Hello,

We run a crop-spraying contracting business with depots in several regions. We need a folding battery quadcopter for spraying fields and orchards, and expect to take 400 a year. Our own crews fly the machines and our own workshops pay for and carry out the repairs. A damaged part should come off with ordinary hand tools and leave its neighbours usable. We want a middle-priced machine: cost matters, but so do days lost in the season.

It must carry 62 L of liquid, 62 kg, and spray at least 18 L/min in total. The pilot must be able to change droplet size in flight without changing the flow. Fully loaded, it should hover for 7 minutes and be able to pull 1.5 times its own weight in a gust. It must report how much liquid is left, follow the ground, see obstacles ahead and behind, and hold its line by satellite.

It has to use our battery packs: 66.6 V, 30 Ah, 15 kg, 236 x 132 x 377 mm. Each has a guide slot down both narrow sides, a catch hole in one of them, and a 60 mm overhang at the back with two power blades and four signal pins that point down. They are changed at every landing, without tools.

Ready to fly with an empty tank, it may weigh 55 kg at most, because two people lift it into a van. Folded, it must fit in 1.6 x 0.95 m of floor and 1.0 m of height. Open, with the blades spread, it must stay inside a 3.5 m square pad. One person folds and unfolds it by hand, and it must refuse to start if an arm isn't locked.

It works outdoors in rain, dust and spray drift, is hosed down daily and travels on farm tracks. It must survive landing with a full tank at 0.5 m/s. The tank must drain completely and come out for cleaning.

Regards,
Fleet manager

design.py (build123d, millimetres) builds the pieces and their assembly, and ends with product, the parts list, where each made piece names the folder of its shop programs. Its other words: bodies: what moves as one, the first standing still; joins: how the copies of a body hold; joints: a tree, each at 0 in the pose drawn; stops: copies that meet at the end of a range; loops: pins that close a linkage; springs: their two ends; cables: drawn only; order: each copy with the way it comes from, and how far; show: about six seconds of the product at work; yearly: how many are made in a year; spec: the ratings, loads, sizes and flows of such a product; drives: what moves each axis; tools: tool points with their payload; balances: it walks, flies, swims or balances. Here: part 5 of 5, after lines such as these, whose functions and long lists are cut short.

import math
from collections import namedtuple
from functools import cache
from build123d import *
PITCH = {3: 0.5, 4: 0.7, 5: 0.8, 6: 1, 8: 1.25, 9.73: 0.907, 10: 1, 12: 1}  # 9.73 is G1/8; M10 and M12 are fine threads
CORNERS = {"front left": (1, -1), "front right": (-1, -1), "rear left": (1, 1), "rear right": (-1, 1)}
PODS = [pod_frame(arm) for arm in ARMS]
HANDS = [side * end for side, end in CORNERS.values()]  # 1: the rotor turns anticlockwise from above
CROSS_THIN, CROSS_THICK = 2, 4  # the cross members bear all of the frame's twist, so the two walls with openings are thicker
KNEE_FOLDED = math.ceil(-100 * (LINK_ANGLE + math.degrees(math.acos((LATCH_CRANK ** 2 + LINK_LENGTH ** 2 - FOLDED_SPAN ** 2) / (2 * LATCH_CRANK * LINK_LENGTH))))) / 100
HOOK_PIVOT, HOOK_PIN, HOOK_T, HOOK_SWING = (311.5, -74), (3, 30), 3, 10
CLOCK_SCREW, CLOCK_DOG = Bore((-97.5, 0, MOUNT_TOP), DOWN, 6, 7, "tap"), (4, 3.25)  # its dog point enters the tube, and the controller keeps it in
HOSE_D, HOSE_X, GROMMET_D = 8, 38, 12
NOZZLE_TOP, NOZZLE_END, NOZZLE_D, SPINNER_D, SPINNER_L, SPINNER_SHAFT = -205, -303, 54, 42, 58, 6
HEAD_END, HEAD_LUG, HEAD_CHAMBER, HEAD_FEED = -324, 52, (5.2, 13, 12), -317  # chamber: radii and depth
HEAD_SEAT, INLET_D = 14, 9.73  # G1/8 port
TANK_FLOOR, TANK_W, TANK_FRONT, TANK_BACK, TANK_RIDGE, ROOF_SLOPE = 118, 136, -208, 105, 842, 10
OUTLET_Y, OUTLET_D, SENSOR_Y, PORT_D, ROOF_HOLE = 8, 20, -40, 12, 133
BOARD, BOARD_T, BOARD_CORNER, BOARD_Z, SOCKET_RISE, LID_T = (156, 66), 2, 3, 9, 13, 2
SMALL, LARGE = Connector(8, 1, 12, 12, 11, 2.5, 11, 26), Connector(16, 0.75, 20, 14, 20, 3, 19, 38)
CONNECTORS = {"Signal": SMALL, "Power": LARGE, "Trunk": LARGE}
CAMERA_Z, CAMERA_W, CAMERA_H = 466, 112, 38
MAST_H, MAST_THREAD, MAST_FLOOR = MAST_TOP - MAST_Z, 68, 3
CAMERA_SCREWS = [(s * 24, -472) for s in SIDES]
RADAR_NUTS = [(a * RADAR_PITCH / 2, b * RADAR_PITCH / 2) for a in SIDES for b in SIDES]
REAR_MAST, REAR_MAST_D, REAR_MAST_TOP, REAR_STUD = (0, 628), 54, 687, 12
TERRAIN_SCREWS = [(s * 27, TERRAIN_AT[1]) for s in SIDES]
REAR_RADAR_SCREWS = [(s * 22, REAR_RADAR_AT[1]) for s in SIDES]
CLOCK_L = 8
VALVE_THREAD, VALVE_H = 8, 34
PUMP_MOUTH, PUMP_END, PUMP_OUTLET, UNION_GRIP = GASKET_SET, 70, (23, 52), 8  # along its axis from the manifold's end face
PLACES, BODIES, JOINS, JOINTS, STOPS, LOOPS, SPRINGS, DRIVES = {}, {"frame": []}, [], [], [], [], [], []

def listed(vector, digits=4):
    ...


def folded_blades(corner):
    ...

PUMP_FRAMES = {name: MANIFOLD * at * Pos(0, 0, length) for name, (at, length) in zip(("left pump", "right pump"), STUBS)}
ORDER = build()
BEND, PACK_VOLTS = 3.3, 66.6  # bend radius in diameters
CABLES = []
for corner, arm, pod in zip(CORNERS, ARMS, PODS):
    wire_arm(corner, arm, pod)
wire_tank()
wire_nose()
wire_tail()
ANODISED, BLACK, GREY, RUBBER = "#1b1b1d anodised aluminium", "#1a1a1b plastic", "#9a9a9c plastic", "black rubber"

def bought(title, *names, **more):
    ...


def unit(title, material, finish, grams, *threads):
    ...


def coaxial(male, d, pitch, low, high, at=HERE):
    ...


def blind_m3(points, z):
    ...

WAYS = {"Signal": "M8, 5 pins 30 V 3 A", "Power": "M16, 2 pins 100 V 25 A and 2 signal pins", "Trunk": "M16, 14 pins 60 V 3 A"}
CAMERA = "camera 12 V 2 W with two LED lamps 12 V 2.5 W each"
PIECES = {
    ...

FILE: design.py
    **{f"{kind} socket": unit(f"keyed panel socket {WAYS[kind]}, IP67", "PA6 V0 and brass", BLACK, 2.5 if size is SMALL else 8,
                              coaxial(True, size.d, size.pitch, SOCKET_RISE, SOCKET_RISE + size.barrel)) for kind, size in CONNECTORS.items()},
    **{f"{kind} plug": unit(f"keyed moulded plug {WAYS[kind]}, IP67", "PA6 V0 and brass", BLACK, 3 if size is SMALL else 11,
                            coaxial(False, size.d, size.pitch, LID_T + size.nut + 0.5 - size.barrel, 0)) for kind, size in CONNECTORS.items()},
    **{f"Socket nut M{size.d}": unit(f"panel nut M{size.d}x{size.pitch}", "nickel-plated brass", "nickel", grams, coaxial(False, size.d, size.pitch, 0, size.nut))
       for size, grams in ((SMALL, 1.2), (LARGE, 3.7))},
    "Breather": unit("self-adhesive breather membrane 10 mm, IP67", "acrylic copolymer on nylon", "#f4f4f4 plastic", 0.05),
    "Front antenna": unit("RTK satellite antenna 5 V 40 mA, M68x1 base", "ASA", "#58585a plastic", 110, coaxial(True, MAST_THREAD, 1, -8, 0)),
    "Rear antenna": unit("RTK satellite antenna with CAN receiver 12 V 1 W, M12 stud", "ASA", "#8a8a8c plastic", 60, coaxial(True, REAR_STUD, 1.75, -12, 0)),
    "Camera": unit(CAMERA, "aluminium", "#3c3c3e paint", 120, *blind_m3(CAMERA_SCREWS, CAMERA_Z - CAMERA_H / 2)),
    "Lamp lens": unit(CAMERA, "PC", "#f4f4f4 plastic", 1),
    "Front radar": unit("obstacle radar 24 GHz 12 V 3 W, CAN", "PBT", BLACK, 200, *blind_m3(RADAR_NUTS, 0)),
    "Rear radar": unit("obstacle radar 77 GHz 12 V 2 W, CAN", "PBT", BLACK, 50, *blind_m3([(x, 0) for x, _ in REAR_RADAR_SCREWS], 0)),
    "Terrain radar": unit("terrain radar 77 GHz 12 V 1.5 W, CAN", "PBT", BLACK, 55, *blind_m3([(x, 0) for x, _ in TERRAIN_SCREWS], 0)),
    "Flight controller": unit("flight controller with IMU, barometer, RTK receiver and two CAN ports 5 V 2.5 W, IP67", "aluminium", "#b02a22 paint", 90),
    "Radio receiver": unit("radio control and video link 2.4 GHz 5 V 1.5 W, IP67, pairs with two remotes", "PC", BLACK, 35),
    "Radio aerial": unit("self-adhesive potted dipole aerial 2.4 GHz", "ABS", BLACK, 3),
    "Hinge bush": unit("wrapped composite bush 12 x 14 x 12", "mild steel strip with sintered bronze and PTFE lining", "tin-plated steel", 3.68),
    "Shaft seal": unit("rotary shaft seal 6 x 16 x 7, type A, fkm", "rubber FKM", RUBBER, 2.7),
    "Grommet": unit("push-in rubber grommet for a 12 mm hole in 1.5 mm sheet", "rubber EPDM", RUBBER, 0.6),
    "Fork cable bush": unit("flanged nylon cable bush 34 x 30 x 9", "PA6", BLACK, 3),
    "Sleeve cable bush": unit("nylon cable bush 47.5 x 42 x 14", "PA6", BLACK, 6),
    "Edge trim": unit(f"oblong push-in rubber grommet for a 44 x 28 hole in {CROSS_THICK} mm sheet", "rubber EPDM", RUBBER, 2.1),
    "Drag spring": unit("disc spring DIN 2093 C 31.5 x 16.3 x 0.8, free height 1.85", "stainless spring steel 301", "stainless steel", 3.6) | {"flexible": True},
    "Outlet O-ring": unit("O-ring 32 x 2.5, FKM 70", "rubber FKM", RUBBER, 1),
    "Hinge pin screw, thread lock": unit("flanged button screw ISO 7380-2 M8x12", "stainless steel 304", "stainless steel", 9, coaxial(True, 8, PITCH[8], -12, 0)),
    "Latch pin screw, thread lock": unit("flanged button screw ISO 7380-2 M5x10", "stainless steel 304", "stainless steel", 2.8, coaxial(True, 5, PITCH[5], -10, 0)),
    "Clocking screw, thread lock": unit("dog-point set screw ISO 4028 M6x8", "stainless steel 304", "stainless steel", 1.1, coaxial(True, 6, PITCH[6], 0, CLOCK_L - CLOCK_DOG[1])),
    "Drip-stop valve": unit("push-in check valve G1/8 for 8 mm tube, opens at 0.3 bar, with sealing ring", "stainless steel 316", "stainless steel", 24,
                            coaxial(True, INLET_D, PITCH[INLET_D], -VALVE_THREAD, 0)),
    **bought("BEARING 6004", "Bearing inner ring", "Bearing outer ring"),
    **bought("MAGNET 6x2", "Lock magnet"),
    **bought("CLINCH M3", "Clinch nut M3"),
    **bought("CLINCH M4", "Clinch nut M4"),
    **bought("STUD M3x10", "Meter stud"),
    **bought("ISO4035 M12", "Antenna nut"),
    **bought("ISO4035 M10x1", "Plunger nut"),
    **bought("ISO2338 8x16", "Fork dowel", material="stainless steel 304", finish="stainless steel"),
    **bought("slotted spring pin ISO 8752 3 x 30, heavy duty, stainless", "Hook pin", material="stainless steel 304", finish="stainless steel", grams=1, flexible=True),
    **bought("ISO4762 M6x30", "Fork bolt, thread lock", material="alloy steel 42CrMo4", finish="zinc steel"),  # class 12.9, zinc flake
    **bought("ISO7089 M8", "Bridge washer"),
    **bought("ISO7089 M10", "Plunger washer"),
}
SCREWS = {
    "ISO4762 M6x20": ["Tie screw, thread lock"], "ISO4762 M6x12": ["Tray screw, thread lock"], "ISO4762 M8x20": ["Skid bolt, thread lock", "Shaft screw, thread lock", "Blade screw, thread lock"],
    "ISO4762 M5x16": ["Hub screw, thread lock", "Motor screw, thread lock", "Link screw, thread lock"], "ISO4762 M5x18": ["Clamp screw, thread lock"],
    "ISO4762 M4x16": ["Controller screw, thread lock", "Load cell screw, thread lock"], "ISO4762 M4x12": ["Socket screw, thread lock"],
    "ISO4762 M3x20": ["Nozzle screw, thread lock"], "ISO4762 M3x30": ["Box screw, thread lock"], "ISO10511 M3": ["Meter nut"], "ISO7380 M5x12": ["Tube screw"],
    "ISO7380 M4x20": ["Chin screw, nylon patch"], "ISO7380 M4x16": ["Tail pan screw, nylon patch"], "ISO7380 M4x12": ["Hanger screw, thread lock", "Clip screw, thread lock"],
    "ISO7380 M4x8": ["Guard screw, thread lock", "Deck screw, thread lock", "Mast screw, thread lock"],
    "ISO7380 M3x8": ["Cover screw, nylon patch", "Outlet screw, thread lock", "Camera screw, thread lock", "Radar screw, thread lock", "Disc screw, thread lock"],
    "TAPPING 4.2x16": ["Guide screw"], "TAPPING 4.2x9.5": ["Stalk screw"], "TAPPING 4.2x13": ["Flange screw"], "ISO4026 M6x8": ["Skid set screw, thread lock"], "ISO4026 M8x8": ["Feed plug, thread sealant"]}
for title, names in SCREWS.items():
    PIECES.update(bought(title, *names, material="stainless steel 304", finish="stainless steel"))

SPRAYING = {f"{corner} rotor": 720 * hand for corner, hand in zip(CORNERS, HANDS)} | dict.fromkeys(PUMP_FRAMES, 720) | {"rear left atomiser": -720, "rear right atomiser": -720}
# Hoses carry the liquid from the pumps, through the flowmeter, to the nozzles.
FLOWS = [{"of": "water", "bar": 0.1, "bore": 6, "in": [0, OUTLET_Y, TANK_FLOOR + 60], "out": listed((frame * Pos(0, PUMP_OUTLET[1] - 3, PUMP_OUTLET[0])).position)} for frame in PUMP_FRAMES.values()] + [
    {"of": "water", "bar": 2, "bore": 4, "in": listed((pod * Pos(HOSE_X, 0, NOZZLE_END + VALVE_H - 7)).position), "out": listed((pod * Pos(-9, 0, HEAD_END + 2)).position)} for pod in PODS[2:]]

product = {
    "name": "Folding agricultural spraying quadcopter drone, 62 L",
    "yearly": 400,
    "pieces": PIECES,
    "bodies": BODIES,
    "joins": JOINS,
    "joints": JOINTS,
    "stops": STOPS,
    "loops": LOOPS,
    "springs": SPRINGS,
    "drives": DRIVES,
    "tools": [{"on": "Tank-1", "at": [0, -55, 500], "payload_kg": 62}],
    "balances": True,
    "cables": CABLES,
    "order": ORDER,
    "show": [
        {"move": SPRAYING, "seconds": 3, "steady": True},
        {"move": {name: angle + SPRAYING.get(name, 0) for corner in CORNERS for name, angle in folded_blades(corner).items()}, "seconds": 1},
        {"move": {f"{corner} hook": -HOOK_SWING for corner in CORNERS}, "seconds": 0.3},
        {"move": {"front left toggle": KNEE_FOLDED, "front right toggle": KNEE_FOLDED}, "seconds": 1.2},
        {"move": {"rear left toggle": KNEE_FOLDED, "rear right toggle": KNEE_FOLDED}, "seconds": 1.2}],
    "spec": {"grams": 49000, "size": [None, None, 872], "volts": PACK_VOLTS, "watts": 17500, "run_hours": 0.117, "use": "outdoor, wet, vehicle", "flows": FLOWS},
}
